Subject: Welding robot for our hire fleet

Hello,

We hire out welding cells to fabrication shops and need a six-axis robot arm for arc welding, 500 a year. Our customers are hard on equipment. Torches get driven into fixtures, cells move every few weeks, and repairs are done on site by general fitters.

The arm must reach 1,440 mm from its turning axis to the centre of its wrist. It must carry 10 kg, torch included, with the load's centre up to 150 mm ahead of the tool face and 100 mm off its axis. Every axis should reach 200°/s between seams, and the torch must return to a point within 0.1 mm. The base should turn at least ±150°, and the torch at least ±180° about the tool axis, so that a pipe joint is welded in one run. Near the work, no cable may hang where a fixture can catch it.

It stands on pedestals that we already own: four M16 bolts on a 270 mm square, and two 12 mm dowels 300 mm apart, 100 mm ahead of the centre. Our site cranes limit it to 240 kg. The supply is 220 V three-phase, 4.5 kVA.

Welding current is 300 A at 60% duty, and gas comes in an 8 mm hose. Torches plug in by the Euro central connector. The arm also carries a 15 kg wire spool (300 mm across, 103 wide, 51 bore) and our 4 kg wire feeder, whose bracket takes four M6 screws at 60 by 24 mm. Controller and power source are ours too.

Shops are dusty, full of spatter, and get hosed down, so we ask for IP56. A knocked torch must stop the robot. A worn torch cable must be changed on site. After six weeks unplugged, the arm must still know its position.

We want a mid-priced machine: cost matters, but downtime costs us more.

Regards,
Fleet purchasing

The designer's answer:

**1. The shoulder sets the size of everything**

The worst static case is the arm straight out with the full load 270 mm beyond the wrist centre. With estimated masses for arm, elbow, feeder, forearm, wrist and load, the shoulder holds (28×0.28 + 19×0.73 + 4×0.65 + 10×1.08 + 3×1.28 + 10×1.55) × 9.81 = about 530 N m. The elbow holds about 180 N m. The wrist's bend axis holds 10 × 9.81 × 0.27 m, plus its own weight: 28 N m. The tool axis holds 10 × 9.81 × 0.1 = 10 N m.

The reach is split into a 155 mm shoulder offset, a 614 mm lower arm, and a forearm 640 long raised by 200. 155 + 614 + √(640² + 200²) = 1,440 mm.

**2. A hollow turning axis, so the harness stays inside**

A motor on axis 1 would force the lines into a loop round the base, which catches on things as the arm turns. I put the motor 110 mm off the axis instead. A 28-tooth pinion drives an 82-tooth gear on a hollow cycloidal reducer of 32.54:1. Eight lines rise through a lined tube with 40 mm clear, and they fill 49% of it (sum of d² = 788, against 1,600).

The drive gives 4.8 × 95.3 = 457 N m, and the reducer is rated at 490. With 30% lost in the gears, it brings an estimated 75 kg m² to 200°/s in about 0.8 s.

**3. No balancer at the shoulder**

A spring or gas balancer would relieve motor 2, but it is one more thing to wear and service. Without it the motor holds 530/121 = 4.4 N m, and a 2 kW motor gives 6.4. So axis 2 is a motor and a 121:1 cycloidal reducer on one axis. The reducer limits it to 600 N m. Axis 3 is built the same way, with 107.66:1 and 245 N m. Both reducers bring their own main bearings.

**4. Iron up to the elbow, aluminium beyond**

The lower arm is a one-sided, cored casting in ductile iron that bows outward. At its waist, 92 by 45 mm, the drive's peak of 1,500 N m gives 1,500,000 × 46 / 1.97 million mm⁴ = about 35 MPa. Stiffness governs, not strength: the same section in aluminium would bend about 2.4 times as far. Beyond the elbow weight matters more, and iron weighs 2.6 times as much as A356. Elbow housing, forearm and wrist body are therefore A356.

**5. The torch cable runs through the forearm and wrist**

Outside the arm, a 22 mm cable bent at five diameters needs a loop 220 mm across, right where the fixtures are. I lead it through a 50 mm tube in axis 4, between the forearm's beams, and through a 44 mm bore in the tool flange. It plugs into a Euro socket behind the elbow, so a fitter changes it without opening a casting.

The price is twist. Axes 4 and 6 together can turn it 410° over about 710 mm.

**6. Wrist motors at the root of the forearm**

The hollow wrist leaves no room for motors on its axes.

- **Axis 4:** a 400 W motor in the elbow, a 32:52 belt and a large-bore 50:1 strain wave reducer. 1.27 × 81.25 = 103 N m.
- **Axis 5:** a 150 W motor, a 24:28 belt and a 100:1 strain wave reducer. The motor side gives 56 N m, the reducer 52.
- **Axis 6:** a 150 W motor, an 18:42 belt, three spur gears in a case on the wrist, and a 30:1 hypoid set round the hollow flange. 0.48 × 70 = 34 N m.

After 30% loss, each still exceeds its static load. Drive 6 crosses axis 5, so a 90° bend also turns the flange 3°, and the controller must correct that. Both wrist belts are tensioned by sliding the motor with its plate.

**7. Lines that must move**

Outside the lower arm, a 32 mm conduit slides through a plastic saddle as shoulder and elbow take up its slack. In the elbow, two flat cables coil three turns round the axis 4 tube inside a drum, and feed motors 5 and 6. The welding cable is 70 mm²: 300 × √0.6 = 232 A rms, or 3.3 A/mm².

**8. Built to be knocked**

- A shock sensor behind the torch opens the stop loop.
- Axis 1 ends on a 25 mm pin in a polyurethane sleeve. A full-speed run bends the pin. It sits in a blind hole, partly under the turret's rim, so renewing it means lifting off the turret. It needs a way out before release.
- Axes 2 and 3 end on screwed-in polyurethane buffers. Axes 4 to 6 have no hard stops, so the controller must limit them.
- Each axis has a pair of 4 mm reamed holes for a zeroing gauge.
- A lithium pack in a drawer of the rear panel keeps the encoders alive.

**Making 500 a year**

- **Large castings:** sand cast. Die-casting tools would be spread over too few parts, and welded boxes would need many plates and stress relief. Sand casting asks for 1° of draft, 2 mm of stock on machined faces, and cores for the rooms.
- **Gears:** turned, hobbed and case-hardened 16MnCr5.
- **Shaft 5 and the tool flange:** turned 42CrMo4.
- **Pulleys:** 7075, turned, with milled grooves.
- **Steel plates and spool bracket:** laser-cut S235.
- **Spool covers:** thermoformed ABS.
- **Bought:** motors with brakes and encoders, reducers, hypoid set, bearings, seals, belts, connectors and torch.

**Order of assembly and service**

1. Bolt reducer 1 with its gear under the turret, then lower the turret onto the base and push in the lined tube from below.
2. Fit motor 1, reducer 2 and motor 2, then the lower arm.
3. Build the elbow with drive 3, and bolt it to the arm.
4. Build the wrist on the bench and slide it into the fork. Add shafts, motors 5 and 6, and belts.
5. Join forearm and reducer 4 to the elbow. Add motor 4, belt, flat cables, rear plate and torch socket.
6. Draw in the rest of the harness, grease, close the covers, add spool and torch, and set the zeros.

In service, the dome, the cable guard and the two forearm covers open the cable rooms and the wrist belts from outside.

**Check against the brief**

- **Reach 1,440 mm:** met.
- **10 kg at the stated offset:** by the estimated masses, static torque is met on every axis. The shoulder is tightest, about 530 of 600 N m. The harness isn't counted, but it would take 7 kg at 1 m out to use up the rest. The masses must be weighed, and the arm lightened if the shoulder's torque exceeds 600 N m.
- **200°/s:** to be tested. Motor 2 must turn at 200/6 × 121 = 4,030 rpm, while 2 kW at 6.4 N m means 3,000 rpm rated. Motors 1, 3 and 5 pass that too, at 3,180, 3,590 and 3,890 rpm, so their torque up there must be worked out.
- **0.1 mm:** missed if a point is approached from both sides. On axis 6 the hypoid set has 2 arcmin of play, and the two spur meshes add 0.12/9/30 rad, or 1.5 arcmin. Together that is 0.12 mm at the contact tip, 113 mm off the axis. The gear mesh of axis 1 gives 0.2/82/32.54 × 1,440 = 0.11 mm at full reach. Both trains need less play. Until then programs must approach seams from one side, which is to be tested.
- **Turning ranges:** met, ±167° and ±220°. The life of the twisted torch cable is to be tested.
- **No loose cable near the work:** met from elbow to torch with the wrist straight. As it bends, the cable bows up between the beams, and how far it stands out at a full bend is to be tested. The conduit on the lower arm is exposed. That stays open: if the buyer's fixtures reach it, it needs a cover.
- **Pedestal:** met for the bolts, with 18 mm holes. Both 12 mm dowel holes are reamed round, so one must become a slot unless the pedestals hold the 300 mm closely.
- **240 kg:** met bare, 210 kg. With full spool and feeder it is 229 kg, which has to be confirmed on a scale.
- **4.5 kVA:** to be tested. The motors add up to 5.2 kW, so they can't all run at full power together. The controller must cap their draw; we have to ask whether it can.
- **300 A at 60%, 8 mm gas hose, Euro connector:** met by the ratings of the sockets and the torch neck. Heating of the cables, above all in the closed conduit, is to be tested.
- **Spool and feeder:** the fits are met, with a 50 mm spindle and four M6 on a pad of the elbow housing. Sway of the 6 mm spool bracket is to be tested.
- **IP56:** missed at the torch socket, which stands outside the sealed rooms. Before release it needs a hood that seals round the torch plug and also fits the feeder's outlet, which takes the socket's place. The model doesn't have the hood yet: its shape has to be worked out from the outlet's measurements, which the buyer must give. The harness sockets are closed only with their plugs on, so each has a rubber cap for the time unplugged. The rest is to be tested.
- **Stop on a knock:** provided, to be tested.
- **Torch cable changed on site:** met. Its 42 mm plug passes the 44 mm flange bore.
- **Repairs by general fitters:** met for the wrist belts, under screwed covers. The hypoid set needs shimming, and how to do that on site is still to be worked out. The stop pin of axis 1 still needs its way out.
- **Six weeks unplugged:** met. 0.3 mA for 1,000 h is 0.3 A h, and one of the two cells holds over 2.
- **Mid price:** not costed.

design.py (build123d, millimetres) builds the pieces and their assembly, and ends with product, the parts list, where each made piece names the folder of its shop programs. Part 1 of 5:

FILE: design.py
"""Six-axis hollow-wrist welding robot: 1,440 mm reach, 10 kg payload."""

import math
from functools import cache
from typing import NamedTuple

from build123d import *


ORIGIN, X, Y, Z = (0, 0, 0), Vector(1, 0, 0), Vector(0, 1, 0), Vector(0, 0, 1)

# ---------------------------------------------------------------- axes and pose
SHOULDER_X, SHOULDER_Z, ARM_LENGTH, ROLL_Z, WRIST_X, FLANGE_X = 155, 450, 614, 200, 640, 100
LEAN, PITCH, BEND = 23, 4, 76  # arm back from upright, forearm above level, torch below the forearm

ARM = Pos(SHOULDER_X, 0, SHOULDER_Z) * Rot(0, -LEAN, 0)
ELBOW = ARM * Pos(0, 0, ARM_LENGTH) * Rot(0, LEAN - PITCH, 0)
FOREARM = ELBOW * Pos(0, 0, ROLL_Z)
WRIST = FOREARM * Pos(WRIST_X, 0, 0) * Rot(0, BEND, 0)

# ---------------------------------------------------------------- shop standards
STOCK = 2  # left on cast faces for machining
DRAFT = 1  # degrees on cast walls, from the parting; it makes cones of the drum and the barrels
FIT = 0.04  # off a spigot that slides into its bore
TIGHT = 0.02  # on a shaft that is pressed in
BOND = 0.02  # on a bearing's seat, for retaining compound
RING_CORD, RING_LEAD = 1.5, 2.1  # an O-ring round a spigot, and the chamfer that squeezes it by a fifth
RUN = 0.2  # between the parts of a bought unit that turn in each other
PITCHES = {3: 0.5, 4: 0.7, 5: 0.8, 6: 1, 8: 1.25, 10: 1.5, 12: 1.75}
TAP_DRILLS = {3: 2.5, 4: 3.3, 5: 4.2, 6: 5, 8: 6.8, 10: 8.5, 12: 10.2}
CLEARANCES = {3: 3.4, 4: 4.5, 5: 5.5, 6: 6.6, 8: 9, 10: 11}
COUNTERBORES = {3: 6.5, 4: 8, 5: 10, 6: 11, 8: 15, 10: 18}
CAP_HEADS = {3: (5.5, 2.5), 4: (7, 3), 5: (8.5, 4), 6: (10, 5), 8: (13, 6), 10: (16, 8)}  # ISO 4762: head, key
BUTTON_HEADS = {4: (7.6, 2.2, 2.5), 5: (9.5, 2.75, 3), 8: (14, 4.4, 5)}  # ISO 7380: head, height, key
LOCK_WASHERS = {4: (4.3, 7, 0.5), 5: (5.3, 9, 1), 8: (8.4, 13, 1.2)}  # ribbed on both faces: bore, diameter, thickness


# ---------------------------------------------------------------- sketches
def facing(way, at=(0, 0, 0)):
    """The plane through at that looks along way."""
    return Plane(at, x_dir=Y if abs(way.X) > 0.9 else (X - way * way.X), z_dir=way)


def level(z):
    return Plane.XY.offset(z)


def side(y):
    """Drawn in x and z; extrudes toward -y."""
    return Plane.XZ.offset(-y)


def across(x):
    """Drawn in y and z; extrudes toward +x."""
    return Plane.YZ.offset(x)


def outline(plane, corners, inset=0):
    """A polygon; a corner's third number is its radius."""
    with BuildSketch(plane) as sketch:
        with BuildLine():
            Polyline(*[c[:2] for c in corners], close=True)
        make_face()
        for corner in corners:
            if len(corner) > 2:
                fillet(sketch.vertices().sort_by_distance(corner[:2])[0], corner[2])
        if inset:
            offset(amount=-inset)
    return sketch.sketch


def panel(plane, u0, u1, v0, v1, radius=0):
    """A rectangle between its limits, with rounded corners."""
    with BuildSketch(plane) as sketch:
        with Locations(((u0 + u1) / 2, (v0 + v1) / 2)):
            if radius:
                RectangleRounded(u1 - u0, v1 - v0, radius)
            else:
                Rectangle(u1 - u0, v1 - v0)
    return sketch.sketch


def disc(plane, d, *centres, bore=0):
    with BuildSketch(plane) as sketch:
        with Locations(*(centres or [(0, 0)])):
            Circle(d / 2)
            if bore:
                Circle(bore / 2, mode=Mode.SUBTRACT)
    return sketch.sketch


def oval(plane, u0, u1, v0, v1, below, above=None, waist=None):
    """A smooth section between its limits, widest at v = waist. below, above: how full its halves are; 2 is an ellipse, 5 nearly square."""
    u, v = (u0 + u1) / 2, (v0 + v1) / 2 if waist is None else waist
    with BuildSketch(plane) as sketch:
        with BuildLine():
            for edge, tip, n in ((u1, v0, below), (u1, v1, above or below), (u0, v1, above or below), (u0, v0, below)):
                pull = (2 ** (-1 / n) - 0.5) * 8 / 3
                Bezier((u, tip), (u + pull * (edge - u), tip), (edge, v + pull * (tip - v)), (edge, v))
        make_face()
    return sketch.sketch


def slots(plane, length, width, centres, angle=0):
    with BuildSketch(plane) as sketch:
        with Locations(*centres):
            SlotOverall(length, width, rotation=angle)
    return sketch.sketch


def recesses(plane, screws):
    """Room for the heads of M4 screws at a cover's rim, each open toward its own angle."""
    with BuildSketch(plane) as sketch:
        for at, angle in screws.items():
            with Locations(Vector(at) + Vector(polar(7, angle))):
                SlotCenterToCenter(14, 9, rotation=angle)
    return sketch.sketch


def mirrored(half):
    """A plan from its half on the -y side."""
    return [*half, *[(c[0], -c[1], *c[2:]) for c in reversed(half)]]


def polar(radius, degrees):
    return radius * math.cos(math.radians(degrees)), radius * math.sin(math.radians(degrees))


def ring(place, z, circle, count, start=0):
    """The points of a bolt circle about the z axis of place."""
    return [(place * Pos(*polar(circle / 2, start + 360 * k / count), z)).position for k in range(count)]


def axis_at(way, at=(0, 0, 0)):
    """The place of a round piece whose z runs along way."""
    return Location(facing(way, at))


def slope(depth):
    """How far a drafted wall leans over that depth."""
    return depth * math.tan(math.radians(DRAFT))


def drafted(sketch, ahead, behind=None):
    """A prism that narrows from its sketch both ways, as a pattern does from the parting."""
    with BuildPart() as part:
        extrude(sketch, ahead, taper=DRAFT)
        if behind != 0:
            extrude(-sketch.face(), behind or ahead, taper=DRAFT)
    return part.part


def seen_from(place, points, way):
    """Points and a way in the coordinates of a piece that stands at place."""
    plane = Plane(place)
    return [plane.to_local_coords(Vector(p)) for p in points], Vector(*(round(v, 6) for v in plane.to_local_coords(plane.origin + way)))


# ---------------------------------------------------------------- machined features
class Holes(NamedTuple):
    """Holes of one size. They start at their points and run against way; a counterbore rises above them."""

    points: list
    way: Vector
    d: float
    depth: float
    kind: str = "drill"  # or "tap", "ream"
    through: bool = True
    counterbore: tuple = ()  # diameter, height
    point: float = 140  # the drill's angle

    @property
    def drill(self):
        return TAP_DRILLS[self.d] if self.kind == "tap" else self.d

    @property
    def drill_depth(self):
        return self.depth + (1.5 * PITCHES[self.d] + 0.3 if self.kind == "tap" and not self.through else 0)

    def tools(self):
        r, core = self.d / 2, self.drill / 2
        top = [(0, 0), (r, 0)]
        if self.counterbore:
            wide, high = self.counterbore
            top = [(0, high), (wide / 2, high), (wide / 2, 0), (r, 0)]
        floor = [(0, -self.depth)] if self.through else [(0, -self.drill_depth - core / math.tan(math.radians(self.point / 2)))]
        if self.drill_depth > self.depth:
            floor = [(core, -self.depth), (core, -self.drill_depth), *floor]
        with BuildPart() as tool:
            revolve(outline(Plane.XZ, [*top, (r, -self.depth), *floor]), Axis.Z)
        return [axis_at(self.way, p) * tool.part for p in self.points]

    def threads(self):
        return [{"male": False, "d": self.d, "pitch": PITCHES[self.d], "from": list(p), "to": list(Vector(p) - self.way * self.depth)} for p in self.points]


class Seat(NamedTuple):
    """A bored round with its floor at "at". cored: the diameter that is open before; lead: the chamfer at its mouth."""

    name: str
    at: tuple
    way: Vector
    d: float
    height: float
    cored: float = 0
    lead: float = 0

    def tools(self):
        r, h = self.d / 2, self.height
        mouth = [(r, h - self.lead), (r + self.lead, h)] if self.lead else [(r, h)]
        with BuildPart() as tool:
            revolve(outline(Plane.XZ, [(0, 0), (r, 0), *mouth, (0, h)]), Axis.Z)
        return [axis_at(self.way, self.at) * tool.part]


class Land(NamedTuple):
    """A milled flat about "at": all above it is cut away, up to height. Without a radius it is open all round."""

    name: str
    at: tuple
    way: Vector
    length: float
    width: float
    height: float = STOCK + 1
    radius: float = 0

    def tools(self):
        with BuildPart() as tool:
            extrude(panel(facing(self.way, self.at), -self.length / 2, self.length / 2, -self.width / 2, self.width / 2, self.radius), self.height)
        return [tool.part]


class Bolts(NamedTuple):
    """Screws of one size: where they bear, the way to the driver, and the thickness that they clamp. Those that clamp too little to stay stretched are locked by a washer."""

    heads: list
    way: Vector
    size: int
    length: float
    grip: float
    standard: str = "ISO4762"
    locked: bool = False

    @property
    def washer(self):
        return LOCK_WASHERS[self.size][2] if self.locked else 0

    def seen(self, place):
        return Bolts(*seen_from(place, self.heads, self.way), *self[2:])

    def clear(self, sunk=0, depth=None, wide=None):
        return Holes(self.heads, self.way, CLEARANCES[self.size], depth or self.grip, counterbore=(wide or COUNTERBORES[self.size], sunk) if sunk else ())

    def tapped(self, through=0):
        depth = through or math.ceil(2 * (self.length - self.grip - self.washer + 1.5 * PITCHES[self.size]) + 0.2) / 2
        return Holes([Vector(p) - self.way * self.grip for p in self.heads], self.way, self.size, depth, "tap", bool(through))

    def places(self):
        return [axis_at(self.way, p) for p in self.heads]


class Dowels(NamedTuple):
    """Pins that clock a joint, half in each piece. They are pressed into the one that way points out of.

    pivot: a point on the axis of the pilot or round pin that locates the joint. The pin is then a diamond pin, relieved toward it, so that both go in; else it is to ISO 2338."""

    points: list
    way: Vector
    d: int
    length: int
    pivot: tuple = ()

    def seen(self, place):
        return Dowels(*seen_from(place, self.points, self.way), *self[2:])

    def pressed(self):
        return Holes(self.points, self.way, self.d, self.length / 2 + 0.5, "ream", False)

    def slid(self):
        return self.pressed()._replace(way=-self.way)

    def through(self, thickness):
        """The holes of a thin piece that slides over them, reamed from its far face."""
        return Holes([Vector(p) + self.way * thickness for p in self.points], self.way, self.d, thickness, "ream")

    def places(self):
        planes = [Plane(p, x_dir=self.way.cross(Vector(p) - Vector(self.pivot)).cross(self.way), z_dir=self.way) if self.pivot else facing(self.way, p) for p in self.points]
        return [Location(plane.offset(-self.length / 2)) for plane in planes]


class Turned(NamedTuple):
    """A round piece along z: from start upward, (diameter, z at which it ends) outside and inside. Its edges are chamfered."""

    start: float
    outer: list
    inner: list = ()
    edge: float = 0.5

    @property
    def end(self):
        return self.outer[-1][1]

    def corners(self):
        def steps(rows):
            return [(d / 2, z) for (d, top), low in zip(rows, [self.start, *[r[1] for r in rows]]) for z in (low, top)]

        loop = [Vector(p) for p in steps(self.outer) + steps(self.inner or [(0, self.end)])[::-1]]
        out = []
        for a, b, c in zip([loop[-1], *loop], loop, [*loop[1:], loop[0]]):
            size = min(self.edge, 0.3 * (b - a).length, 0.3 * (c - b).length)
            if b.X > 0 and size > 0.15 and (b - a).cross(c - b).Z > 0:
                out += [b + (a - b).normalized() * size, b + (c - b).normalized() * size]
            else:
                out.append(b)
        return [(round(p.X, 3), round(p.Y, 3)) for p in out]

    def section(self):
        return outline(Plane.XZ, self.corners())


class Gear(NamedTuple):
    """Involute spur teeth, 20 degrees, between two heights; one tooth points along +x."""

    module: float
    teeth: int
    low: float
    high: float
    backlash: float

    @property
    def tip(self):
        return self.module * (self.teeth + 2)

    def gaps(self):
        m, angle = self.module, math.radians(20)
        pitch = m * self.teeth / 2
        base, root, tip = pitch * math.cos(angle), pitch - 1.25 * m, self.tip / 2 + 0.1
        tooth = (m * math.pi / 2 - self.backlash) / (2 * pitch) + math.tan(angle) - angle

        def flank(r, sign):
            rolled = math.acos(min(base / r, 1))
            return polar(r, sign * math.degrees(math.pi / self.teeth - tooth + math.tan(rolled) - rolled))

        foot = max(base, root + 0.3 * m)
        middle = (foot + tip) / 2
        with BuildSketch(level(self.low)) as sketch:
            with BuildLine():
                for sign in (1, -1):
                    ThreePointArc(flank(foot, sign), flank(middle, sign), flank(tip, sign))
                    Line(flank(foot, sign), (root, 0.55 * flank(foot, sign)[1]))
                Line((root, 0.55 * flank(foot, 1)[1]), (root, 0.55 * flank(foot, -1)[1]))
                Polyline(flank(tip, 1), (tip + m, 0), flank(tip, -1))
            gap = make_face(mode=Mode.PRIVATE)
            add([gap.rotate(Axis.Z, 360 * (k + 0.5) / self.teeth) for k in range(self.teeth)])
        return sketch.sketch


class Sprocket(NamedTuple):
    """The grooves of an HTD 5M belt pulley, between two heights."""

    teeth: int
    low: float
    high: float

    @property
    def d(self):
        return round(self.teeth * BELT_PITCH / math.pi - 1.14, 1)

    def flank(self, off=0):
        """Half of the groove on +x, moved off into it: the ends of its straight flank and of the tooth's rounding, then the centres of floor and rounding."""
        floor, along, normal = X * (self.d / 2 - GROOVE_DEPTH + GROOVE_R), Vector(polar(1, GROOVE_FLARE)), Vector(polar(1, 90 + GROOVE_FLARE))
        foot = floor + normal * (GROOVE_R + TOOTH_R)
        rounding = foot + along * (math.sqrt(foot.dot(along) ** 2 - foot.length**2 + (self.d / 2 - TOOTH_R + 0.02) ** 2) - foot.dot(along))
        return floor + normal * (GROOVE_R - off), rounding - normal * (TOOTH_R + off), rounding + rounding.normalized() * (TOOTH_R + off), floor, rounding

    def tools(self):
        low, high, tip, floor, rounding = self.flank()
        with BuildPart() as tool:
            with BuildSketch(level(self.low)):
                with BuildLine():
                    ThreePointArc(floor - X * GROOVE_R, floor + Vector(polar(GROOVE_R, 135)), low)
                    Line(low, high)
                    RadiusArc(high, tip, -TOOTH_R)
                    Polyline(tip, tip + X, (tip.X + 1, 0))
                    mirror(about=Plane.XZ)
                make_face()
            extrude(amount=self.high - self.low)
        return [tool.part.rotate(Axis.Z, 360 * k / self.teeth) for k in range(self.teeth)]


class Keyway(NamedTuple):
    """For a DIN 6885 key on the +x side: through a hub, or as a seat in a shaft."""

    width: float
    reach: float  # its floor, from the axis
    low: float
    high: float
    in_shaft: bool = False

    def tools(self):
        with BuildPart() as tool:
            if self.in_shaft:
                extrude(slots(across(self.reach), self.high - self.low, self.width, [(0, (self.low + self.high) / 2)], 90), self.width)
            else:
                extrude(panel(level(self.low), 0, self.reach, -self.width / 2, self.width / 2), self.high - self.low)
        return [tool.part]


class Groove(NamedTuple):
    """For an O-ring, round a turned piece."""

    root: float
    low: float
    high: float

    def tools(self):
        with BuildPart() as tool:
            extrude(disc(level(self.low), self.root + 8, bore=self.root), self.high - self.low)
        return [tool.part]


class Hexagon(NamedTuple):
    """A broached hole between two heights."""

    flats: float
    low: float
    high: float

    def tools(self):
        with BuildPart() as tool:
            with BuildSketch(level(self.low)):
                RegularPolygon(self.flats / 2, 6, major_radius=False)
            extrude(amount=self.high - self.low)
        return [tool.part]


def plug_holes(places, passage=0):
    """M10 holes for grease plugs, each with the straight passage that goes on from it."""
    holes = [Holes([place.position], Plane(place).z_dir, 10, 12, "tap", False) for place in places]
    return holes + [Holes([(place * Pos(0, 0, -14)).position], Plane(place).z_dir, 8, passage) for place in places if passage]


def buffer_hole(place):
    return Holes([(place * Pos(0, 0, 0.5)).position], Plane(place).z_dir, 6, 12.5, "tap", False)


def zero_hole(at, way):
    """Each axis has two of these, one in each link. At its zero they lie side by side, and the pins of the mastering gauge go into both."""
    return Holes([Vector(at)], way, 4, 6, "ream", False, point=118)


def cored(body, rooms):
    """A casting: its drafted body, less the room of each core."""
    with BuildPart() as part:
        add(body)
        for room in rooms:
            add(room, mode=Mode.SUBTRACT)
    return part.part


def machined(blank, features):
    """The blank with its seats, flats and holes cut."""
    if not features:
        return blank
    with BuildPart() as part:
        add(blank)
        add([tool for feature in features for tool in feature.tools()], mode=Mode.SUBTRACT)
    return part.part


def turned(shape, features=(), gear=None):
    with BuildPart() as part:
        revolve(shape.section(), Axis.Z)
        if gear:
            extrude(gear.gaps(), gear.high - gear.low, mode=Mode.SUBTRACT)
    return machined(part.part, features)


# ---------------------------------------------------------------- bought drives
class Motor(NamedTuple):
    """An AC servo motor: its flange at z = 0, the shaft toward +z, brake and encoder behind."""

    name: str
    frame: float
    length: float
    spigot: tuple  # diameter, height
    shaft: tuple  # diameter, length
    circle: float
    screw: int
    flange: float
    brake: tuple  # width, length, corner radius
    encoder: tuple  # diameter, length
    key: tuple  # width, length; none on a shaft with a flat
    grams: int
    plug: int = 23  # the thread of its power socket

    @property
    def shoulder(self):
        return self.spigot[1] + 3

    @property
    def leads(self):
        """Where power and encoder leave, on the -x side."""
        return Vector(-self.frame / 2, 0, self.plug // 2 + 9 - self.length), Vector(-self.brake[0] / 2, 0, -self.length - (self.brake[1] / 2 if self.key else 6))

    def bolts(self, place, length):
        count = 4 if self.frame > 40 else 2
        return Bolts(ring(place, -self.flange, self.circle, count, 45), -Plane(place).z_dir, self.screw, length, self.flange)


class Reducer(NamedTuple):
    """A reducer with its own output bearing: the case's seat at z = 0, the output toward +z."""

    name: str
    d: float
    flange: float
    pilot: tuple  # diameter, length
    output: tuple  # diameter, z of its face
    bore: float
    grams: tuple  # case, output, input


MOTOR_1 = Motor("AC servo motor 130 frame 220 V 1.5 kW 4.8 Nm, 24 V brake, absolute encoder", 130, 126, (110, 5), (22, 50), 145, 8, 12, (94, 26, 46), (94, 18), (8, 32), 7600)
MOTOR_2 = Motor("AC servo motor 130 frame 220 V 2 kW 6.4 Nm, 24 V brake, absolute encoder", 130, 154, (110, 5), (22, 50), 145, 8, 12, (88, 32, 6), (86, 18), (8, 32), 10800, 40)
MOTOR_3 = Motor("AC servo motor 110 frame 220 V 1 kW 3.2 Nm, 24 V brake, absolute encoder", 110, 92, (95, 5), (19, 40), 130, 8, 10, (92, 46, 45), (92, 22), (6, 25), 4800)
MOTOR_4 = Motor("AC servo motor 60 frame 220 V 400 W 1.27 Nm, 24 V brake, absolute encoder", 60, 62, (50, 3), (14, 30), 70, 5, 7, (60, 33, 2), (56, 18), (), 1500)
MOTOR_5 = Motor("AC servo motor 40 frame 220 V 150 W 0.48 Nm, 24 V brake, absolute encoder", 40, 58, (30, 2.5), (8, 25), 46, 4, 6, (40, 30, 2), (37, 18), (), 750)  # axes 5 and 6
ENCODER_PLUG = 17  # the thread of a large motor's encoder socket
REDUCER_1 = Reducer("hollow cycloidal reducer size 50C, 32.54:1, 490 Nm", 222, 20, (182, 20), (150, 44), 66, (5000, 6800, 750))
REDUCER_2 = Reducer("cycloidal reducer size 60N, 121:1, 600 Nm", 183, 18, (152, 26), (130, 40), 36, (3100, 5800, 400))
REDUCER_3 = Reducer("cycloidal reducer size 25N, 107.66:1, 245 Nm", 133, 16, (111, 26), (98, 36), 30, (1400, 2600, 400))
REDUCER_4 = Reducer("large-bore strain wave reducer size 40, 50:1, 110 Nm, 280 Nm peak, with crossed roller bearing and its input on two bearings, sealed and greased for life", 140, 40, (116, 14), (104, 56), 69, (1900, 1800, 500))
REDUCER_5 = Reducer("high-torque hat-type strain wave reducer size 20, 100:1, 52 Nm, 107 Nm peak, with crossed roller bearing", 90, 8, (70, 15.5), (66, 18), 26, (320, 410, 80))
BELT_PITCH, BELT_WIDTH, BELT_BACK, GROOVE_R, GROOVE_DEPTH, GROOVE_FLARE, TOOTH_R = 5, 9, 1.7, 1.6, 2.2, 6, 0.5  # HTD 5M
HYPOID = "hypoid reducer set 30:1, 2 and 60 teeth, wheel 80, case-hardened and lapped as a pair, 2 arcmin, 36 Nm, 72 Nm peak"
# Diameters of the lines that the arm carries
WELD_CABLE, GAS_HOSE, POWER_TRUNK, SIGNAL_TRUNK, CONTROL_LEAD, TORCH_CABLE, FLAT_CABLE, WRIST_LEAD = 15, 8, 12, 9, 6, 22, (3, 18), 4
GRIP = 0.4  # off a cable's diameter, in its grommet


# ================================================================ base
FOOT, FOOT_Z, ANCHORS, DRUM_D, DRUM_Z, DRUM_WALL = 165, 23, 270, 320, 165, 9
BOX_X, BOX_Y, BOX_LOW, BOX_Z = -275, 158, 7, 155
DECK_LOW, DECK_Z, HATCH_D, HATCH_Z = 62, 78, 190, 7  # the deck carries reducer 1
TUBE_1_D, TUBE_1_BORE, LINER_BORE = 48, 43, 40
# Two notches set off the foot's datum corner.
FOOT_PLAN = [(3 - FOOT, -FOOT, 4), (34, -FOOT), (34, 4 - FOOT), (42, 4 - FOOT), (42, -FOOT), (FOOT, -FOOT, 8), (FOOT, -42), (FOOT - 4, -42), (FOOT - 4, -34), (FOOT, -34), (FOOT, FOOT, 4), (3 - FOOT, FOOT, 4)]
BOX_PLAN = mirrored([(BOX_X - 8, -BOX_Y), (-212, -BOX_Y, 9), (-196, -76, 12), (-120, -76)])
BOX_ROOM = mirrored([(BOX_X + 12, 8 - BOX_Y), (-219, 8 - BOX_Y, 4), (-202, -68, 18), (-120, -68)])
# The turret's dog runs in a track of the box, and meets a pin there. A run into it at full speed bends the pin, which is then renewed
TRACK_D, TRACK_Z, STOP_PIN, STOP_DEPTH, STOP_SLEEVE = 396, 143, (25, 70), 47, 33
STOP_1 = (-178, 0, TRACK_Z)
ZERO_1 = Vector(*polar(1, 75), 0)  # the side on which axis 1 is mastered
PANEL_T = 4

SKIRT_Z = DECK_Z + REDUCER_1.output[1]
REDUCER_1_AT = axis_at(-Z, (0, 0, SKIRT_Z))
CARRIER_1_BOLTS = Bolts(ring(Location(), DECK_LOW, 120, 9), -Z, 10, 35, DECK_Z - DECK_LOW)
CARRIER_1_DOWEL = Dowels(ring(Location(), DECK_Z, 120, 1, 20), Z, 8, 20, ORIGIN)
TUBE_1_BOLTS = Bolts(ring(Location(), DECK_LOW - 4, 64, 3), -Z, 5, 12, 4)
HATCH_BOLTS = Bolts(ring(Location(), HATCH_Z - 2, HATCH_D + 14, 4, 45), -Z, 5, 10, 2, "ISO7380", locked=True)
PANEL_BOLTS = Bolts([(BOX_X - PANEL_T, y, z) for y in (-140, 0, 140) for z in (BOX_LOW + 11, BOX_Z - 11)], -X, 5, 12, PANEL_T)
BASE_CUTS = [
    Land("sole", (0, 0, 0), -Z, 2 * FOOT + 6, 2 * FOOT + 6),
    Seat("recess for the bottom cover", (0, 0, HATCH_Z), -Z, HATCH_D + 28, HATCH_Z, HATCH_D),
    Seat("underside of the deck", (0, 0, DECK_LOW), -Z, 144, STOCK + 1, TUBE_1_D - 6),
    Seat("bore for the cable tube", (0, 0, DECK_Z + STOCK + 1), -Z, TUBE_1_D, DECK_Z + STOCK + 1 - DECK_LOW, TUBE_1_D - 6, RING_LEAD),
    Holes(ring(Location(), 0, ANCHORS * math.sqrt(2), 4, 45), -Z, 18, FOOT_Z + 2),
    Holes([(100, y, 0) for y in (-ANCHORS / 2 - 15, ANCHORS / 2 + 15)], -Z, 12, 14, "ream", False),  # 12 H7 dowel holes
    CARRIER_1_BOLTS.clear(depth=DECK_Z + STOCK - DECK_LOW),
    TUBE_1_BOLTS.tapped(),
    HATCH_BOLTS.tapped(),
    Seat("top of the deck", (0, 0, DECK_Z + 4), Z, 180, STOCK + 1, REDUCER_1.output[0] - 6),
    Seat("seat of reducer 1", (0, 0, DECK_Z), Z, REDUCER_1.output[0], 4, TUBE_1_D, 1),
    CARRIER_1_DOWEL.pressed(),
    Seat("seat of the stop pin", Vector(STOP_1) - Z * STOP_DEPTH, Z, STOP_PIN[0], STOP_DEPTH, 0, 0.5),
    Land("face for the connector plate", (BOX_X, 0, (BOX_LOW + BOX_Z) / 2), -X, 2 * BOX_Y + 6, BOX_Z),
    PANEL_BOLTS.tapped(),
]
BASE_SLANTS = [zero_hole(ZERO_1 * (DRUM_D / 2 - 1) + Z * (DRUM_Z - 8), ZERO_1), Holes([ZERO_1 * (DRUM_D / 2 + 1) + Z * (DECK_Z + 7)], ZERO_1, 6, 26)]  # the second drains the drum


def base_body():
    """Parted at the floor of the box."""
    r, inside = DRUM_D / 2, DRUM_D / 2 - DRUM_WALL
    with BuildPart() as part:
        extrude(outline(level(BOX_LOW), BOX_PLAN, -slope(BOX_Z / 2)), BOX_Z - BOX_LOW, taper=DRAFT)
        split(bisect_by=across(BOX_X - STOCK))
        fillet(part.edges().group_by(Axis.Z)[-1].filter_by(lambda e: BOX_X < e.center().X < -125), 4)
        extrude(disc(level(TRACK_Z), TRACK_D), BOX_Z, taper=-2 * DRAFT, mode=Mode.SUBTRACT)
        extrude(disc(level(BOX_LOW), DRUM_D + slope(DRUM_Z - BOX_LOW)), DRUM_Z - BOX_LOW, taper=DRAFT)
        fillet(part.edges(Select.NEW).filter_by(lambda e: BOX_LOW + 1 < e.center().Z < BOX_Z / 2 + 10), 8)
        extrude(panel(level(BOX_LOW), BOX_X + 30, -150, 0.5 - BOX_Y, BOX_Y - 0.5), FOOT_Z - BOX_LOW, taper=DRAFT)
        with BuildPart(mode=Mode.PRIVATE) as foot:
            add(drafted(outline(level(BOX_LOW), FOOT_PLAN), FOOT_Z - BOX_LOW, BOX_LOW + STOCK))
            fillet(foot.edges().group_by(Axis.Z)[-1], 1.5)
        add(foot.part)
        fillet(part.edges(Select.NEW).filter_by(lambda e: e.center().Z > FOOT_Z - 0.1), 1.5)
        for long, wide in ((FOOT + 2, 42), (42, FOOT + 2)):  # the sole stands on four corner pads
            extrude(panel(level(-STOCK), -long, long, -wide, wide), STOCK + 3, taper=5, mode=Mode.SUBTRACT)
        revolve(outline(Plane.XZ, [(0, DECK_Z + STOCK), (71, DECK_Z + STOCK), (72, DECK_Z + 4 + STOCK), (86, DECK_Z + 4 + STOCK), (89, DECK_Z + 3, 3), (inside - 11, DECK_Z + 3, 5),
                                   (inside - 2, 118), (inside - 0.5, DRUM_Z + 5), (0, DRUM_Z + 5)]), Axis.Z, mode=Mode.SUBTRACT)
    return part.part


def base_rooms():
    inside = DRUM_D / 2 - DRUM_WALL - 11
    with BuildPart() as box:
        extrude(outline(level(BOX_LOW + 9), BOX_ROOM), BOX_Z - BOX_LOW - 17)
        extrude(panel(across(BOX_X - 5), 14 - BOX_Y, BOX_Y - 14, BOX_LOW + 18, BOX_Z - 18, 10), 20)
        extrude(disc(level(DECK_LOW), DRUM_D), DRUM_Z, mode=Mode.SUBTRACT)
        extrude(disc(level(0), DRUM_D), FOOT_Z - 3, mode=Mode.SUBTRACT)
        extrude(disc(level(TRACK_Z - 8), TRACK_D + 16), BOX_Z, mode=Mode.SUBTRACT)
        extrude(disc(level(TRACK_Z - STOP_DEPTH - 8), STOP_PIN[0] + 20, STOP_1[:2]), STOP_DEPTH + 8, taper=-3, mode=Mode.SUBTRACT)
    with BuildPart() as drum:
        revolve(outline(Plane.XZ, [(0, -5), (HATCH_D / 2, -5), (HATCH_D / 2, FOOT_Z - 3), (inside, FOOT_Z - 3, 5), (inside, DECK_LOW, 5), (72, DECK_LOW), (70, DECK_LOW - STOCK),
                                   (TUBE_1_D / 2 - 3, DECK_LOW - STOCK), (TUBE_1_D / 2 - 3, DECK_Z + STOCK + 3), (0, DECK_Z + STOCK + 3)]), Axis.Z)
    return [drum.part, box.part]


def make_base():
    return machined(cored(base_body(), base_rooms()), BASE_CUTS + BASE_SLANTS)


# ================================================================ turret
DISC_D, DISC_Z, SHELF_Z, RIM_Z, ROOF_Z = 344, 168, 187, 207, 196
BARREL_D, BARREL_Y, REDUCER_2_Y, MOTOR_2_Y = 192, -57, -30, 25
GUARD_Y, GUARD_DEPTH, TURRET_WALL = -126, 54, 9
CENTRE_GEAR = Gear(2, 82, 149, 165, 0.1)
PINION = Gear(2, 28, 145, 168, 0.1)
MOTOR_1_ANGLE = 117
MOTOR_1_XY = polar(CENTRE_GEAR.module * (CENTRE_GEAR.teeth + PINION.teeth) / 2, MOTOR_1_ANGLE)
BRACKET_Y, BRACKET_T = 205, 6
# z, x from and to, y from and to, fullness
CONE_ROWS = [(SHELF_Z - 2, -122, 166, -146, 146, 2.1), (215, -117, 165, -124, 124, 2.3), (250, -106, 158, -98, 94, 2.5), (285, -88, 142, -78, 68, 2.7),
             (312, -40, 128, -66, 52, 2.8), (338, 30, 120, -58, 44, 2.8), (372, 58, 122, -53, 20, 2.8)]
RISER = [(70, 180), (168, 180), (180, 212), (203, 255, 150), (218, 304), (235, 364), (240, 400), (70, 400)]
RISER_RIB = [(150, 180), (168, 180), (180, 212), (203, 255, 150), (218, 304), (235, 364), (245, 425), (226, 425), (218, 364), (201, 304), (182, 250, 120), (150, 207)]
GUARD = [(49, 188, 3), (52, 216, 40), (33, 281, 20), (18, 294, 8), (1, 294, 8), (-14, 276, 12), (-30, 272, 20), (-142, 270, 3), (-145, 281, 3), (-170, 279, 7), (-174, 252, 40), (-160, 213, 40), (-146, 188, 5)]
GUARD_ROOM = [(42, 195, 4), (44, 216, 30), (28, 264, 10), (-148, 263, 10), (-165, 252, 6), (-141, 195, 4)]
CABLE_BOX = [(49, 175), (52, 216, 40), (33, 274, 10), (-165, 272, 14), (-174, 252, 20), (-146, 188, 5), (-115, 175)]
GUARD_EARS = [(-38, 281), (-120, 281), (-171, 223)]
STOP_RADIUS, STOP_Y, DOG_WIDTH, BUFFER = 109, -61, 20, (20, 15)
# each buffer of axis 2, two degrees beyond the range: its foot, looking at the arm's dog
STOPS_2 = [Pos(SHOULDER_X, 0, SHOULDER_Z) * Rot(0, angle, 0) * axis_at(-sign * X, (sign * (DOG_WIDTH / 2 + BUFFER[1]), STOP_Y, STOP_RADIUS)) for angle, sign in ((147, 1), (-82, -1))]
PINION_ROOM, BULGE_Z = 65, 284
# Grease goes in and out of reducer 1 by two plugs in the disc's rim, and into reducer 2 by one behind the barrel
RIM_PLUGS = [axis_at(Vector(*polar(1, angle), 0), (*polar(DISC_D / 2, angle), 177.5)) for angle in (60, 180)]
BARREL_PLUG = Pos(SHOULDER_X, 1, SHOULDER_Z) * Rot(0, 20, 0) * axis_at(-X, (-BARREL_D / 2 - 1.5, 0, 0))
ZERO_2 = Vector(polar(1, 208)[0], 0, polar(1, 208)[1])  # the side on which axis 2 is mastered
PORT_1, PORT_1_D, PORT_1_Y = (58, 238), 40, 116  # the leads of motors 1 and 2 leave the turret

MOTOR_1_AT = axis_at(-Z, (*MOTOR_1_XY, ROOF_Z)) * Rot(0, 0, 180)
REDUCER_2_AT = axis_at(-Y, (SHOULDER_X, REDUCER_2_Y, SHOULDER_Z))
MOTOR_2_AT = axis_at(-Y, (SHOULDER_X, MOTOR_2_Y, SHOULDER_Z))
CASE_1_BOLTS = Bolts(ring(Location(), SKIRT_Z - REDUCER_1.flange, 204, 8, MOTOR_1_ANGLE + 22.5), -Z, 10, 35, REDUCER_1.flange)
CASE_2_BOLTS = Bolts(ring(REDUCER_2_AT, REDUCER_2.flange, 168, 12, 15), -Y, 8, 30, REDUCER_2.flange)
CASE_1_DOWEL = Dowels(ring(Location(), SKIRT_Z, 204, 1, MOTOR_1_ANGLE + 180), -Z, 8, 20, ORIGIN)
CASE_2_DOWEL = Dowels(ring(REDUCER_2_AT, 0, 168, 1), -Y, 8, 20, (SHOULDER_X, 0, SHOULDER_Z))
MOTOR_1_BOLTS = MOTOR_1.bolts(MOTOR_1_AT, 25)
MOTOR_2_BOLTS = MOTOR_2.bolts(MOTOR_2_AT, 25)
GUARD_BOLTS = Bolts([(x, GUARD_Y - 6, z) for x, z in GUARD_EARS], -Y, 5, 14, 6)
BRACKET_BOLTS = Bolts([(x, BRACKET_Y + BRACKET_T, 192) for x in (-115, -85, -55)], Y, 8, 20, BRACKET_T, locked=True)
TURRET_SLANTS = [*[buffer_hole(stop) for stop in STOPS_2], *plug_holes(RIM_PLUGS, 70), *plug_holes([BARREL_PLUG], 11),
                 zero_hole(ZERO_1 * (DISC_D / 2) + Z * (DRUM_Z + 12), ZERO_1), zero_hole(Vector(SHOULDER_X, -46, SHOULDER_Z) + ZERO_2 * (BARREL_D / 2 + 0.5), ZERO_2)]
TURRET_CUTS = [
    Land("foot of the skirt", (0, 0, SKIRT_Z), -Z, 300, 300),
    Seat("seat of reducer 1", (0, 0, SKIRT_Z + 23), -Z, REDUCER_1.pilot[0], 23, REDUCER_1.pilot[0] - 6, 1),
    Seat("face of the bearing boss", (0, 0, 169), -Z, 100, STOCK + 1, 56),
    Seat("seat of the centre bearing", (0, 0, 180), -Z, 78 + BOND, 11, 56, 1),
    Seat("relief for its inner ring", (0, 0, 183), -Z, 72, 3, 56),
    Seat("seat of the tube seal", (0, 0, 191), -Z, 62, 8, 46, 0.5),
    Seat("way for the cable tube", (0, 0, ROOF_Z + 1), -Z, TUBE_1_D + 3, 6, 46),
    CASE_1_BOLTS.tapped(),
    CASE_1_DOWEL.pressed(),
    Land("face for motor 1", (*MOTOR_1_XY, ROOF_Z), Z, 120, 120, radius=8),
    Seat("seat of motor 1", (*MOTOR_1_XY, ROOF_Z - 6), Z, MOTOR_1.spigot[0], 6, PINION_ROOM, RING_LEAD),
    MOTOR_1_BOLTS.tapped(),
    Holes([(112, -12, 567)], Z, 12, 18, "tap", False),  # for a lifting eye
    Holes([(117, y, 219) for y in (-148, 148)], Z, 14, 10, through=False),
    Seat("recess for the flange of reducer 2", REDUCER_2_AT.position, -Y, REDUCER_2.d + 1, REDUCER_2_Y - BARREL_Y, REDUCER_2.pilot[0] - 6, 0.5),
    Seat("seat of reducer 2", (SHOULDER_X, REDUCER_2_Y + 28, SHOULDER_Z), -Y, REDUCER_2.pilot[0], 28, REDUCER_2.pilot[0] - 6, 1),
    CASE_2_BOLTS.tapped(),
    CASE_2_DOWEL.pressed(),
    GUARD_BOLTS.tapped(),
    Land("face for motor 2", MOTOR_2_AT.position, Y, 150, 146, 30, 10),
    Seat("seat of motor 2", (SHOULDER_X, MOTOR_2_Y - 14, SHOULDER_Z), Y, MOTOR_2.spigot[0], 14, MOTOR_2.spigot[0] - 6, RING_LEAD),
    MOTOR_2_BOLTS.tapped(),
    Land("face for the spool bracket", (-85, BRACKET_Y, 192), Y, 96, 40),
    BRACKET_BOLTS.tapped(),
]


def pad_at(stop, y, *limits):
    """A rectangle on side(y), drawn in the frame of a buffer: along its axis, and across it."""
    return panel(Plane((stop.position.X, y, stop.position.Z), x_dir=Plane(stop).z_dir, z_dir=-Y), *limits)


def turret_body():
    """Parted upright, through axis 1 and across axis 2."""
    mx, my = MOTOR_1_XY
    with BuildPart() as part:
        revolve(outline(Plane.XZ, [(0, SKIRT_Z - STOCK), (114, SKIRT_Z - STOCK), (115, DISC_Z, 5), (DISC_D / 2, DISC_Z, 1.5), (DISC_D / 2, RIM_Z, 4), (120, RIM_Z + 6), (0, RIM_Z + 6)]), Axis.Z)
        loft([oval(level(z), *row, waist=0) for z, *row in CONE_ROWS])
        extrude(panel(side(GUARD_Y), -200, 53, SHELF_Z, 340), 60, taper=-DRAFT, mode=Mode.SUBTRACT)
        extrude(panel(side(0), -200, -124, SHELF_Z, 340), 130, both=True, taper=-DRAFT, mode=Mode.SUBTRACT)
        extrude(outline(side(-26), CABLE_BOX, -slope(-26 - GUARD_Y)), -26 - GUARD_Y, taper=DRAFT)
        extrude(disc(side(GUARD_Y + 18), 25, *GUARD_EARS), 18, taper=DRAFT)
        add(drafted(outline(side(0), RISER), 38, 54))
        fillet(part.edges(Select.NEW).filter_by(lambda e: e.center().Z > RIM_Z + 10 and e.center().Y < -37), 8)
        extrude(outline(side(0), RISER_RIB), 52, taper=DRAFT)
        fillet(part.edges(Select.NEW).filter_by(lambda e: e.center().Z > 250 and e.center().Y < -37 and e.center().X < 222), 3)
        with BuildPart(mode=Mode.PRIVATE) as barrel:
            add(drafted(disc(side(0), BARREL_D + 2, (SHOULDER_X, SHOULDER_Z)), -BARREL_Y, MOTOR_2_Y + STOCK))
            fillet(barrel.edges().group_by(Axis.Y)[-1], 4)
        extrude(panel(side(60), 40, 270, 379, 420), 60 - MOTOR_2_Y - STOCK, taper=2 * DRAFT, mode=Mode.SUBTRACT)
        add(barrel.part)  # it meets the riser without a blend
        add(drafted(outline(side(0), [(88, 517), (136, 517), (132, 567, 4), (92, 567, 4)]), 32, 8))  # lifting pad
        fillet(part.edges(Select.NEW), 5)
        add(drafted(panel(side(0), 165, 185, TRACK_Z + 3, 242, 3), 22))  # dog of axis 1
        with BuildPart(mode=Mode.PRIVATE) as lugs:
            add(drafted(panel(side(0), 89, 144, 199, 221, 7), 168))
            fillet(lugs.edges().filter_by(lambda e: abs(e.center().Y) > 167), 3)
        add(lugs.part)
        fillet(part.edges(Select.NEW).filter_by(lambda e: e.center().Z > 203), 3)
        for stop, inward in zip(STOPS_2, (1, -1)):
            extrude(pad_at(stop, 0, -25, slope(-STOP_Y), *sorted((-15 * inward, 15 * inward)), 3), 11 - STOP_Y, taper=DRAFT)
            extrude(pad_at(stop, 0, -25, slope(-STOP_Y), *sorted((0, 26 * inward)), 3), -BARREL_Y, taper=DRAFT)  # its foot on the barrel
        add(drafted(panel(side(0), 56, 101, 355, 385, 4), 56, 21))  # pad for the zero label
        extrude(disc(side(PORT_1_Y - 40), PORT_1_D + 18, PORT_1), -40, taper=2 * DRAFT)
        extrude(disc(side(PORT_1_Y), PORT_1_D + 10, PORT_1), -20, taper=-3, mode=Mode.SUBTRACT)
        extrude(disc(level(SKIRT_Z + 2), PINION_ROOM + 9, MOTOR_1_XY), 50)  # housing of the pinion
        extrude(panel(level(DISC_Z + 1), mx - 72, mx + 72, my - 72, my + 72, 24), ROOF_Z - DISC_Z)
        extrude(panel(side(BRACKET_Y + STOCK), -130, -40, 178, 206, 6), 45)
        with BuildPart(mode=Mode.SUBTRACT):  # well of motor 1; it opens through the rim, and its wall bulges round the cables
            extrude(panel(level(ROOF_Z - 2), mx - 76, mx + 76, my - 81, my + 76, 20), 200)
            extrude(panel(level(0), -38, 60, 0, my - 67), BULGE_Z, mode=Mode.SUBTRACT)
        extrude(panel(level(ROOF_Z - 2), mx + 16, mx + 76, my, my + 100), 30, mode=Mode.SUBTRACT)
        extrude(panel(level(ROOF_Z - 3), mx - 59, mx + 59, my - 59, my + 59, 8), STOCK + 3)
    return part.part


def turret_rooms():
    mx, my = MOTOR_1_XY
    with BuildPart() as skirt:
        revolve(outline(Plane.XZ, [(0, 110), (88, 110), (88, SKIRT_Z + 23), (92, SKIRT_Z + 27), (92, 182, 6), (50, 182, 4), (48, 169 - STOCK), (28, 169 - STOCK), (28, 181), (23, 181), (23, ROOF_Z + 4), (0, ROOF_Z + 4)]), Axis.Z)
        extrude(disc(level(133), PINION_ROOM, MOTOR_1_XY), 70)
    with BuildPart() as barrel:
        revolve(outline(level(SHOULDER_Z), [(SHOULDER_X + r, y) for r, y in ((0, -62), (88, -62), (88, REDUCER_2_Y - STOCK), (73, REDUCER_2_Y - STOCK), (73, -2), (78, 2), (78, 6), (58, 6), (52, 12), (52, 32), (0, 32))]),
                Axis((SHOULDER_X, 0, SHOULDER_Z), Y))
    with BuildPart() as room:  # above the roof: the way for the cables
        loft([outline(level(z), mirrored([(x0, -0.45 * y), (x0 + 0.55 * y, -y), (x1 - 0.55 * y, -y), (x1, -0.45 * y)])) for z, x0, x1, y in ((190, -108, 154, 118), (250, -92, 144, 80), (284, -66, 128, 54), (326, 38, 110, 34))], ruled=True)
        extrude(outline(side(45), [(85, 190), (158, 190), (192, 258, 20), (220, 350, 8), (85, 350, 8)]), 74)
        extrude(outline(side(18), [(79, 320), (211, 320), (229, 392), (79, 392)]), 47)
        extrude(panel(level(0), -200, 61, -200, GUARD_Y + TURRET_WALL), 400, mode=Mode.SUBTRACT)
        extrude(outline(side(-36), GUARD_ROOM), 100)
        with BuildPart(mode=Mode.SUBTRACT):
            extrude(panel(level(0), mx - 83, mx + 83, my - 88, my + 83, 22), 400)
            extrude(panel(level(0), -31, 60, 0, my - 74), BULGE_Z - 7, mode=Mode.SUBTRACT)
        extrude(disc(side(60), BARREL_D - 6, (SHOULDER_X, SHOULDER_Z)), 140, mode=Mode.SUBTRACT)
        extrude(panel(level(0), -250, 250, -250, 250), ROOF_Z, mode=Mode.SUBTRACT)
        extrude(disc(side(PORT_1_Y + 4), PORT_1_D, PORT_1), 70)
    return [skirt.part, barrel.part, room.part]


def make_turret():
    return machined(cored(turret_body(), turret_rooms()), TURRET_CUTS + TURRET_SLANTS)


CONDUIT_D = 32
CONDUIT_WAY = CONDUIT_D + 3  # in the guard
GUARD_PORT = Pos(42, -153, 234) * Rot(0, 65, 0)
CLIP_AT, CLIP_WIDTH, CLIP_TAB, CLIP_T = GUARD_PORT * Pos(0, 0, -15), 12, 27, 2  # a clip anchors the conduit inside the guard
CLIP_BOLTS = Bolts([(CLIP_AT * Pos(-CLIP_TAB, CLIP_T / 2, 0)).position], Y, 5, 12, CLIP_T, "ISO7380")
GUARD_CUTS = [GUARD_BOLTS.clear(), CLIP_BOLTS.tapped()]


def guard_body():
    with BuildPart() as part:
        loft([outline(side(GUARD_Y), GUARD), outline(side(GUARD_Y - GUARD_DEPTH), GUARD, 2)], ruled=True)
        extrude(disc(side(GUARD_Y), 24, *GUARD_EARS), 6, taper=3)
    return part.part


def guard_casting():
    with BuildPart() as part:
        add(guard_body())
        loft([outline(side(GUARD_Y + 1), GUARD_ROOM, -1.5), outline(side(GUARD_Y - GUARD_DEPTH + 5), GUARD_ROOM, 0.5)], ruled=True, mode=Mode.SUBTRACT)
        extrude(disc(Plane(GUARD_PORT).offset(-20), CONDUIT_WAY), 40, mode=Mode.SUBTRACT)
        extrude(disc(facing(-Y, CLIP_BOLTS.heads[0] - Y * CLIP_T), 13), 23, taper=-3)
    return part.part


def make_guard():
    return machined(guard_casting(), GUARD_CUTS)


# ================================================================ lower arm (its own frame: z along it)
HUB_D, HUB_Y, HUB_FACE, TOP_HUB_D, TOP_HUB_Y, TOP_HUB_FACE = 176, -66, -105, 134, -86, -126
CAP_D, CAP_DEPTH, CLAMP_Y, CLAMP_Z = 132, 7, -203, 271
# z, half width, outer y, inner y, radius of the outer corners
ARM_ROWS = [(-8, 84, -103, -72, 6), (30, 81, -116, -73, 7), (65, 73, -140, -84, 9), (110, 60, -173, -114, 12), (160, 50, -193, -144, 15), (210, 46, -199, -153, 17), (260, 46, -200, -155, 17),
            (310, 47, -200, -156, 17), (360, 48, -199, -156, 17), (410, 49, -192, -152, 17), (460, 52, -178, -138, 17), (510, 56, -159, -118, 17), (560, 61, -139, -99, 17), (614, 65, -124, -89, 17)]
CLAMP_EARS = [(x, CLAMP_Z + z) for x in (-26, 26) for z in (-65, 65)]
ARM_PARTING = HUB_Y + STOCK
# Two bosses on the elbow's barrel meet the buffers of a dog on the arm, two degrees beyond the range of axis 3
BOSS_ANGLES, BOSS_Y, BOSS_R, BOSS_D = (6, 82), -50, 90, 21
STOPS_3 = [Pos(0, 0, ARM_LENGTH) * Rot(0, angle - boss, 0) * axis_at(sign * Z, (BOSS_R - 2, BOSS_Y, -sign * (BOSS_D / 2 + BUFFER[1]))) for boss, angle, sign in zip(BOSS_ANGLES, (77, -147), (1, -1))]

REDUCER_3_Y = TOP_HUB_Y - 4 + REDUCER_3.output[1]
OUTPUT_2_BOLTS = Bolts(ring(axis_at(-Y), 88, 100, 9, 10), -Y, 10, 35, 18)
OUTPUT_3_BOLTS = Bolts([(x, -110, ARM_LENGTH + z) for x, z in (polar(40, a + b) for a in (0, 180) for b in (-23, 0, 23))], -Y, 8, 35, 20)
OUTPUT_2_DOWEL = Dowels(ring(axis_at(-Y), 4 - HUB_Y, 100, 1, 30), Y, 8, 20, ORIGIN)
OUTPUT_3_DOWEL = Dowels([(0, TOP_HUB_Y - 4, ARM_LENGTH + 40)], Y, 8, 20, (0, 0, ARM_LENGTH))
CLAMP_BOLTS = Bolts([(x, CLAMP_Y - 4, z) for x, z in CLAMP_EARS], -Y, 5, 12, 4, "ISO7380")
SADDLE_BOLTS = CLAMP_BOLTS._replace(heads=[(x, CLAMP_Y - 4, CLAMP_Z) for x in (-27, 27)])
CLAMP_PADS = [CLAMP_Z + z for z in (-65, 0, 65)]
# A plug in the middle of each hub lets old grease out, and a key in to the screw of the input gear
HUB_PLUGS = [axis_at(-Y, (0, -88, 0)), axis_at(-Y, (0, -110, ARM_LENGTH))]

ARM_CUTS = [
    Seat("face of the shoulder hub", (0, HUB_Y, 0), Y, 196, STOCK + 1, 124),
    Seat("seat of reducer 2", (0, HUB_Y - 4, 0), Y, REDUCER_2.output[0], 4, 0, 1),
    Seat("face of the elbow hub", (0, TOP_HUB_Y, ARM_LENGTH), Y, TOP_HUB_D + 6, STOCK + 1, 92),
    Seat("seat of reducer 3", (0, TOP_HUB_Y - 4, ARM_LENGTH), Y, REDUCER_3.output[0], 4, 0, 1),
    OUTPUT_2_DOWEL.pressed(),
    OUTPUT_3_DOWEL.pressed(),
    Seat("grease pocket of the shoulder", HUB_PLUGS[0].position + Y * 10, Y, 20, 8),
    Seat("grease pocket of the elbow", HUB_PLUGS[1].position + Y * 10, Y, 20, 10),
    Seat("face for the elbow's plug", HUB_PLUGS[1].position, -Y, 16, 5),
    Holes([plug.position for plug in HUB_PLUGS], -Y, 10, 10, "tap"),
    Seat("seat of the cap", (0, HUB_FACE + CAP_DEPTH, 0), -Y, CAP_D - 6, CAP_DEPTH, 116, 0.5),
    Seat("floor under the screws", (0, -88, 0), -Y, 120, 12),
    OUTPUT_2_BOLTS.clear(),
    OUTPUT_3_BOLTS.clear(sunk=4, wide=17),  # the spot faces run into each other, and leave no web
    *[Land("pad for the clamp", (0, CLAMP_Y, z), -Y, 74, 24, radius=5) for z in CLAMP_PADS],
    CLAMP_BOLTS.tapped(),
    SADDLE_BOLTS.tapped(),
]
ARM_SLANTS = [*[buffer_hole(stop) for stop in STOPS_3], zero_hole(ZERO_2 * (HUB_D / 2 + 0.5) - Y * 90, ZERO_2), zero_hole((-TOP_HUB_D / 2 - 0.5, -98, ARM_LENGTH), -X)]


def arm_section(z, half, outer, inner, radius):
    narrow = half - slope(inner - outer)
    return outline(level(z), [(-narrow, outer, radius), (narrow, outer, radius), (half, inner, 4), (-half, inner, 4)])


def dog_3(y, inner):
    """The wedge between the buffers' feet; inner: how far it reaches toward the axis."""
    corners = [(stop * Pos(r, 0, slope(BOSS_Y - ARM_PARTING))).position for stop, reaches in zip(STOPS_3, ((-inner, 13), (13, -inner))) for r in reaches]
    return outline(side(y), [(p.X, p.Z, 2) for p in corners])


def arm_body():
    """Parted at the face of the shoulder hub."""
    with BuildPart() as part:
        loft([arm_section(*row) for row in ARM_ROWS])
        revolve(outline(Plane.XY, [(0, ARM_PARTING), (93.2, ARM_PARTING), (93, HUB_Y - 4), (HUB_D / 2 + 0.3, HUB_Y - 7), (HUB_D / 2 - 0.3, HUB_FACE, 4), (0, HUB_FACE)]), Axis.Y)
        revolve(outline(level(ARM_LENGTH), [(0, TOP_HUB_Y + STOCK), (TOP_HUB_D / 2 + 0.3, TOP_HUB_Y + STOCK), (TOP_HUB_D / 2 - 0.5, TOP_HUB_FACE, 18), (0, TOP_HUB_FACE)]), Axis((0, 0, ARM_LENGTH), Y))
        add(drafted(panel(side(ARM_PARTING), -DOG_WIDTH / 2, DOG_WIDTH / 2, 100, 121, 3), 60, 12))  # dog of axis 2 and its rib on the hub
        extrude(panel(side(HUB_Y - 2), 1 - DOG_WIDTH / 2, DOG_WIDTH / 2 - 1, 80, 110, 3), 46, taper=DRAFT)
        add(drafted(dog_3(ARM_PARTING, 11), 56, 26))  # dog of axis 3 and its rib
        extrude(dog_3(TOP_HUB_Y - 4, 31), 22, taper=DRAFT)
        loft([panel(level(z), -22, 22, outer - 30, outer + 12, 18) for z, _, outer, *_ in [*ARM_ROWS[3:], (690, 0, -124)]], mode=Mode.SUBTRACT)  # bed of the conduit
        fillet(part.edges(Select.NEW).filter_by(lambda e: e.center().Z > 160), 4)
        r = CAP_D / 2 + 4
        loft([oval(side(HUB_FACE), -r, r, -r, r, 2), oval(side(-205), -r - 6, r + 6, -r - 6, 163, 2, waist=0)], mode=Mode.SUBTRACT)  # scoop round the cap
        extrude(disc(side(-184), 19, *[(x, z) for x in (-26, 26) for z in CLAMP_PADS]), -184 - CLAMP_Y + STOCK, taper=DRAFT)
        extrude(panel(side(-156), 40, 50, CLAMP_Z - 30, CLAMP_Z + 30, 3), 16, taper=3)  # pad for the rating plate
        for a in (0, 180):  # pockets for the elbow's screws
            with BuildSketch(facing(-Y, (0, -112, ARM_LENGTH))):
                SlotArc(Edge.make_circle(40, start_angle=-23, end_angle=23), 19, rotation=a)
            extrude(amount=30, taper=-3, mode=Mode.SUBTRACT)
        extrude(disc(side(-90), 115), 16, taper=-2, mode=Mode.SUBTRACT)
    return part.part


def arm_rooms():
    with BuildPart() as core:
        loft([panel(level(z), 9 - half, half - 9, outer + 19, inner - 7, 5) for z, half, outer, inner, _ in [(112, 56, -159, -117, 0), *ARM_ROWS[4:12]]])
        extrude(panel(side(-138), -24, 24, 98, 136, 12), 50)
        loft([panel(side(-190), -25, 25, 468, 556, 16), panel(Plane((0, -122, 520), x_dir=X, z_dir=(0, -1, 0.4)), -21, 21, -44, 40, 12)])
    return [core.part]


def make_lower_arm():
    return machined(cored(arm_body(), arm_rooms()), ARM_CUTS + ARM_SLANTS)


CLAMP_CUTS = [CLAMP_BOLTS.clear()]
CONDUIT_Y = -221


def clamp_body():
    """It covers the plastic saddle, through which the conduit slides as the shoulder and the elbow take up their slack."""
    with BuildPart() as part:
        loft([panel(side(CLAMP_Y), -47, 47, CLAMP_Z - 55, CLAMP_Z + 55, 8), panel(side(CLAMP_Y - 12), -46, 46, CLAMP_Z - 53, CLAMP_Z + 53, 10), panel(side(-253), -31, 31, CLAMP_Z - 42, CLAMP_Z + 36, 14)], ruled=True)
        fillet(part.edges().group_by(Axis.Y)[0], 4)
        for x in (-26, 26):
            extrude(slots(side(CLAMP_Y), 146, 16, [(x, CLAMP_Z)], 90), 4, taper=3)
    return part.part


def clamp_casting():
    with BuildPart() as part:
        add(clamp_body())
        extrude(panel(level(CLAMP_Z - 80), -17.5, 17.5, CONDUIT_Y, CLAMP_Y + 1), 160, mode=Mode.SUBTRACT)
        extrude(disc(level(CLAMP_Z - 80), CONDUIT_D + 11, (0, CONDUIT_Y)), 160, mode=Mode.SUBTRACT)
        loft([panel(side(y), -half, half, CLAMP_Z - low, CLAMP_Z + high, r) for y, half, low, high, r in ((CLAMP_Y + 1, 41, 49, 49, 4), (CLAMP_Y - 11, 40, 48, 48, 5), (-248, 27, 38, 33, 9))], ruled=True, mode=Mode.SUBTRACT)
    return part.part


def make_clamp():
    return machined(clamp_casting(), CLAMP_CUTS)


# ================================================================ elbow (its own frame: x along the forearm)
ELBOW_D, ELBOW_Y, MOTOR_3_Y, WEB_Y, PAD_Z, ELBOW_PARTING = 150, -82, 58, 6, 96, 14
ROLL_D, REAR_X, REDUCER_4_X, NOSE_X, MOTOR_4_X, MOTOR_4_Y = 152, 95, 200, 250, 152, 109
DOME_Y, DOME_DEPTH, DOME_WALL, DOME = -81, 71, 4, (96, 206, 118, 276, 34)
# depth; how far the dome is drawn in at the back, front, bottom and top; radius of its corners
DOME_ROWS = [(0, 0, 0, 0, 0, 34), (6, 0.4, 0.7, 0.7, 0.6, 34), (14, 0.9, 2, 2, 1.6, 34), (32, 3, 8, 7, 6, 32), (50, 6.5, 14, 13, 12, 29), (62, 13, 21, 21, 19, 25), (68.5, 22, 30, 30, 28, 20), (DOME_DEPTH, 32, 40, 40, 38, 14)]
WEB = [(0, 0), (52, -52), (246, 136, 10), (246, 175), (REAR_X + 4, 175), (REAR_X + 4, 94), (62, 92, 30), (0, 60)]
REAR = [(DOME_Y, 160, 20), (DOME_Y, 240, 20), (-42, 281, 20), (50, 281, 30), (160, 258, 16), (160, 142, 16), (66, 120, 10), (58, 100, 8), (-14, 100, 14)]
OUTLETS = [(4, 125, WELD_CABLE), (26, 127, GAS_HOSE), (-16, 129, CONTROL_LEAD)]  # y, z and diameter of the lines that leave the rear plate for the torch socket
PORT_3, PORT_D, PORT_Y = (123, 53), 24, 76  # the leads of motor 3 leave the web
GREASE_BOSSES = [axis_at(Vector(x, 0, z), (BOSS_R * x, BOSS_Y, BOSS_R * z)) for x, z in (polar(1, a) for a in BOSS_ANGLES)]
GREASE_WAYS = [(Y * 2 - Plane(boss).z_dir).normalized() for boss in GREASE_BOSSES]  # drilled through the motor's seat, past the reducer's pilot
SPOUT = axis_at(Vector(-0.47, -0.26, -0.84).normalized(), (95, -133, 102))
SPOUT_R, SPOUT_BORE = 29, 51
# from the spout's mouth: how far it reaches back and ahead, and its half width
SPOUT_ROWS = [*[(z, SPOUT_R, SPOUT_R, SPOUT_R) for z in (0, 7, 14, 21)], (32, 30, 34, 29), (44, 34, 41, 29), (58, 36, 45, 27), (74, 29, 37, 21)]
# Two set screws in the spout's hidden side hold the grip on the conduit's end
GRIP_Z = -13
GRIP_SCREWS = [SPOUT * Rot(0, 0, angle) * axis_at(-Y, (0, -SPOUT_R - 5, GRIP_Z)) for angle in (-35, 35)]

REDUCER_3_AT = axis_at(-Y, (0, REDUCER_3_Y, 0))
MOTOR_3_AT = axis_at(-Y, (0, MOTOR_3_Y, 0))
ROLL_AT = axis_at(X, (0, 0, ROLL_Z))
REDUCER_4_AT = ROLL_AT * Pos(0, 0, REDUCER_4_X)
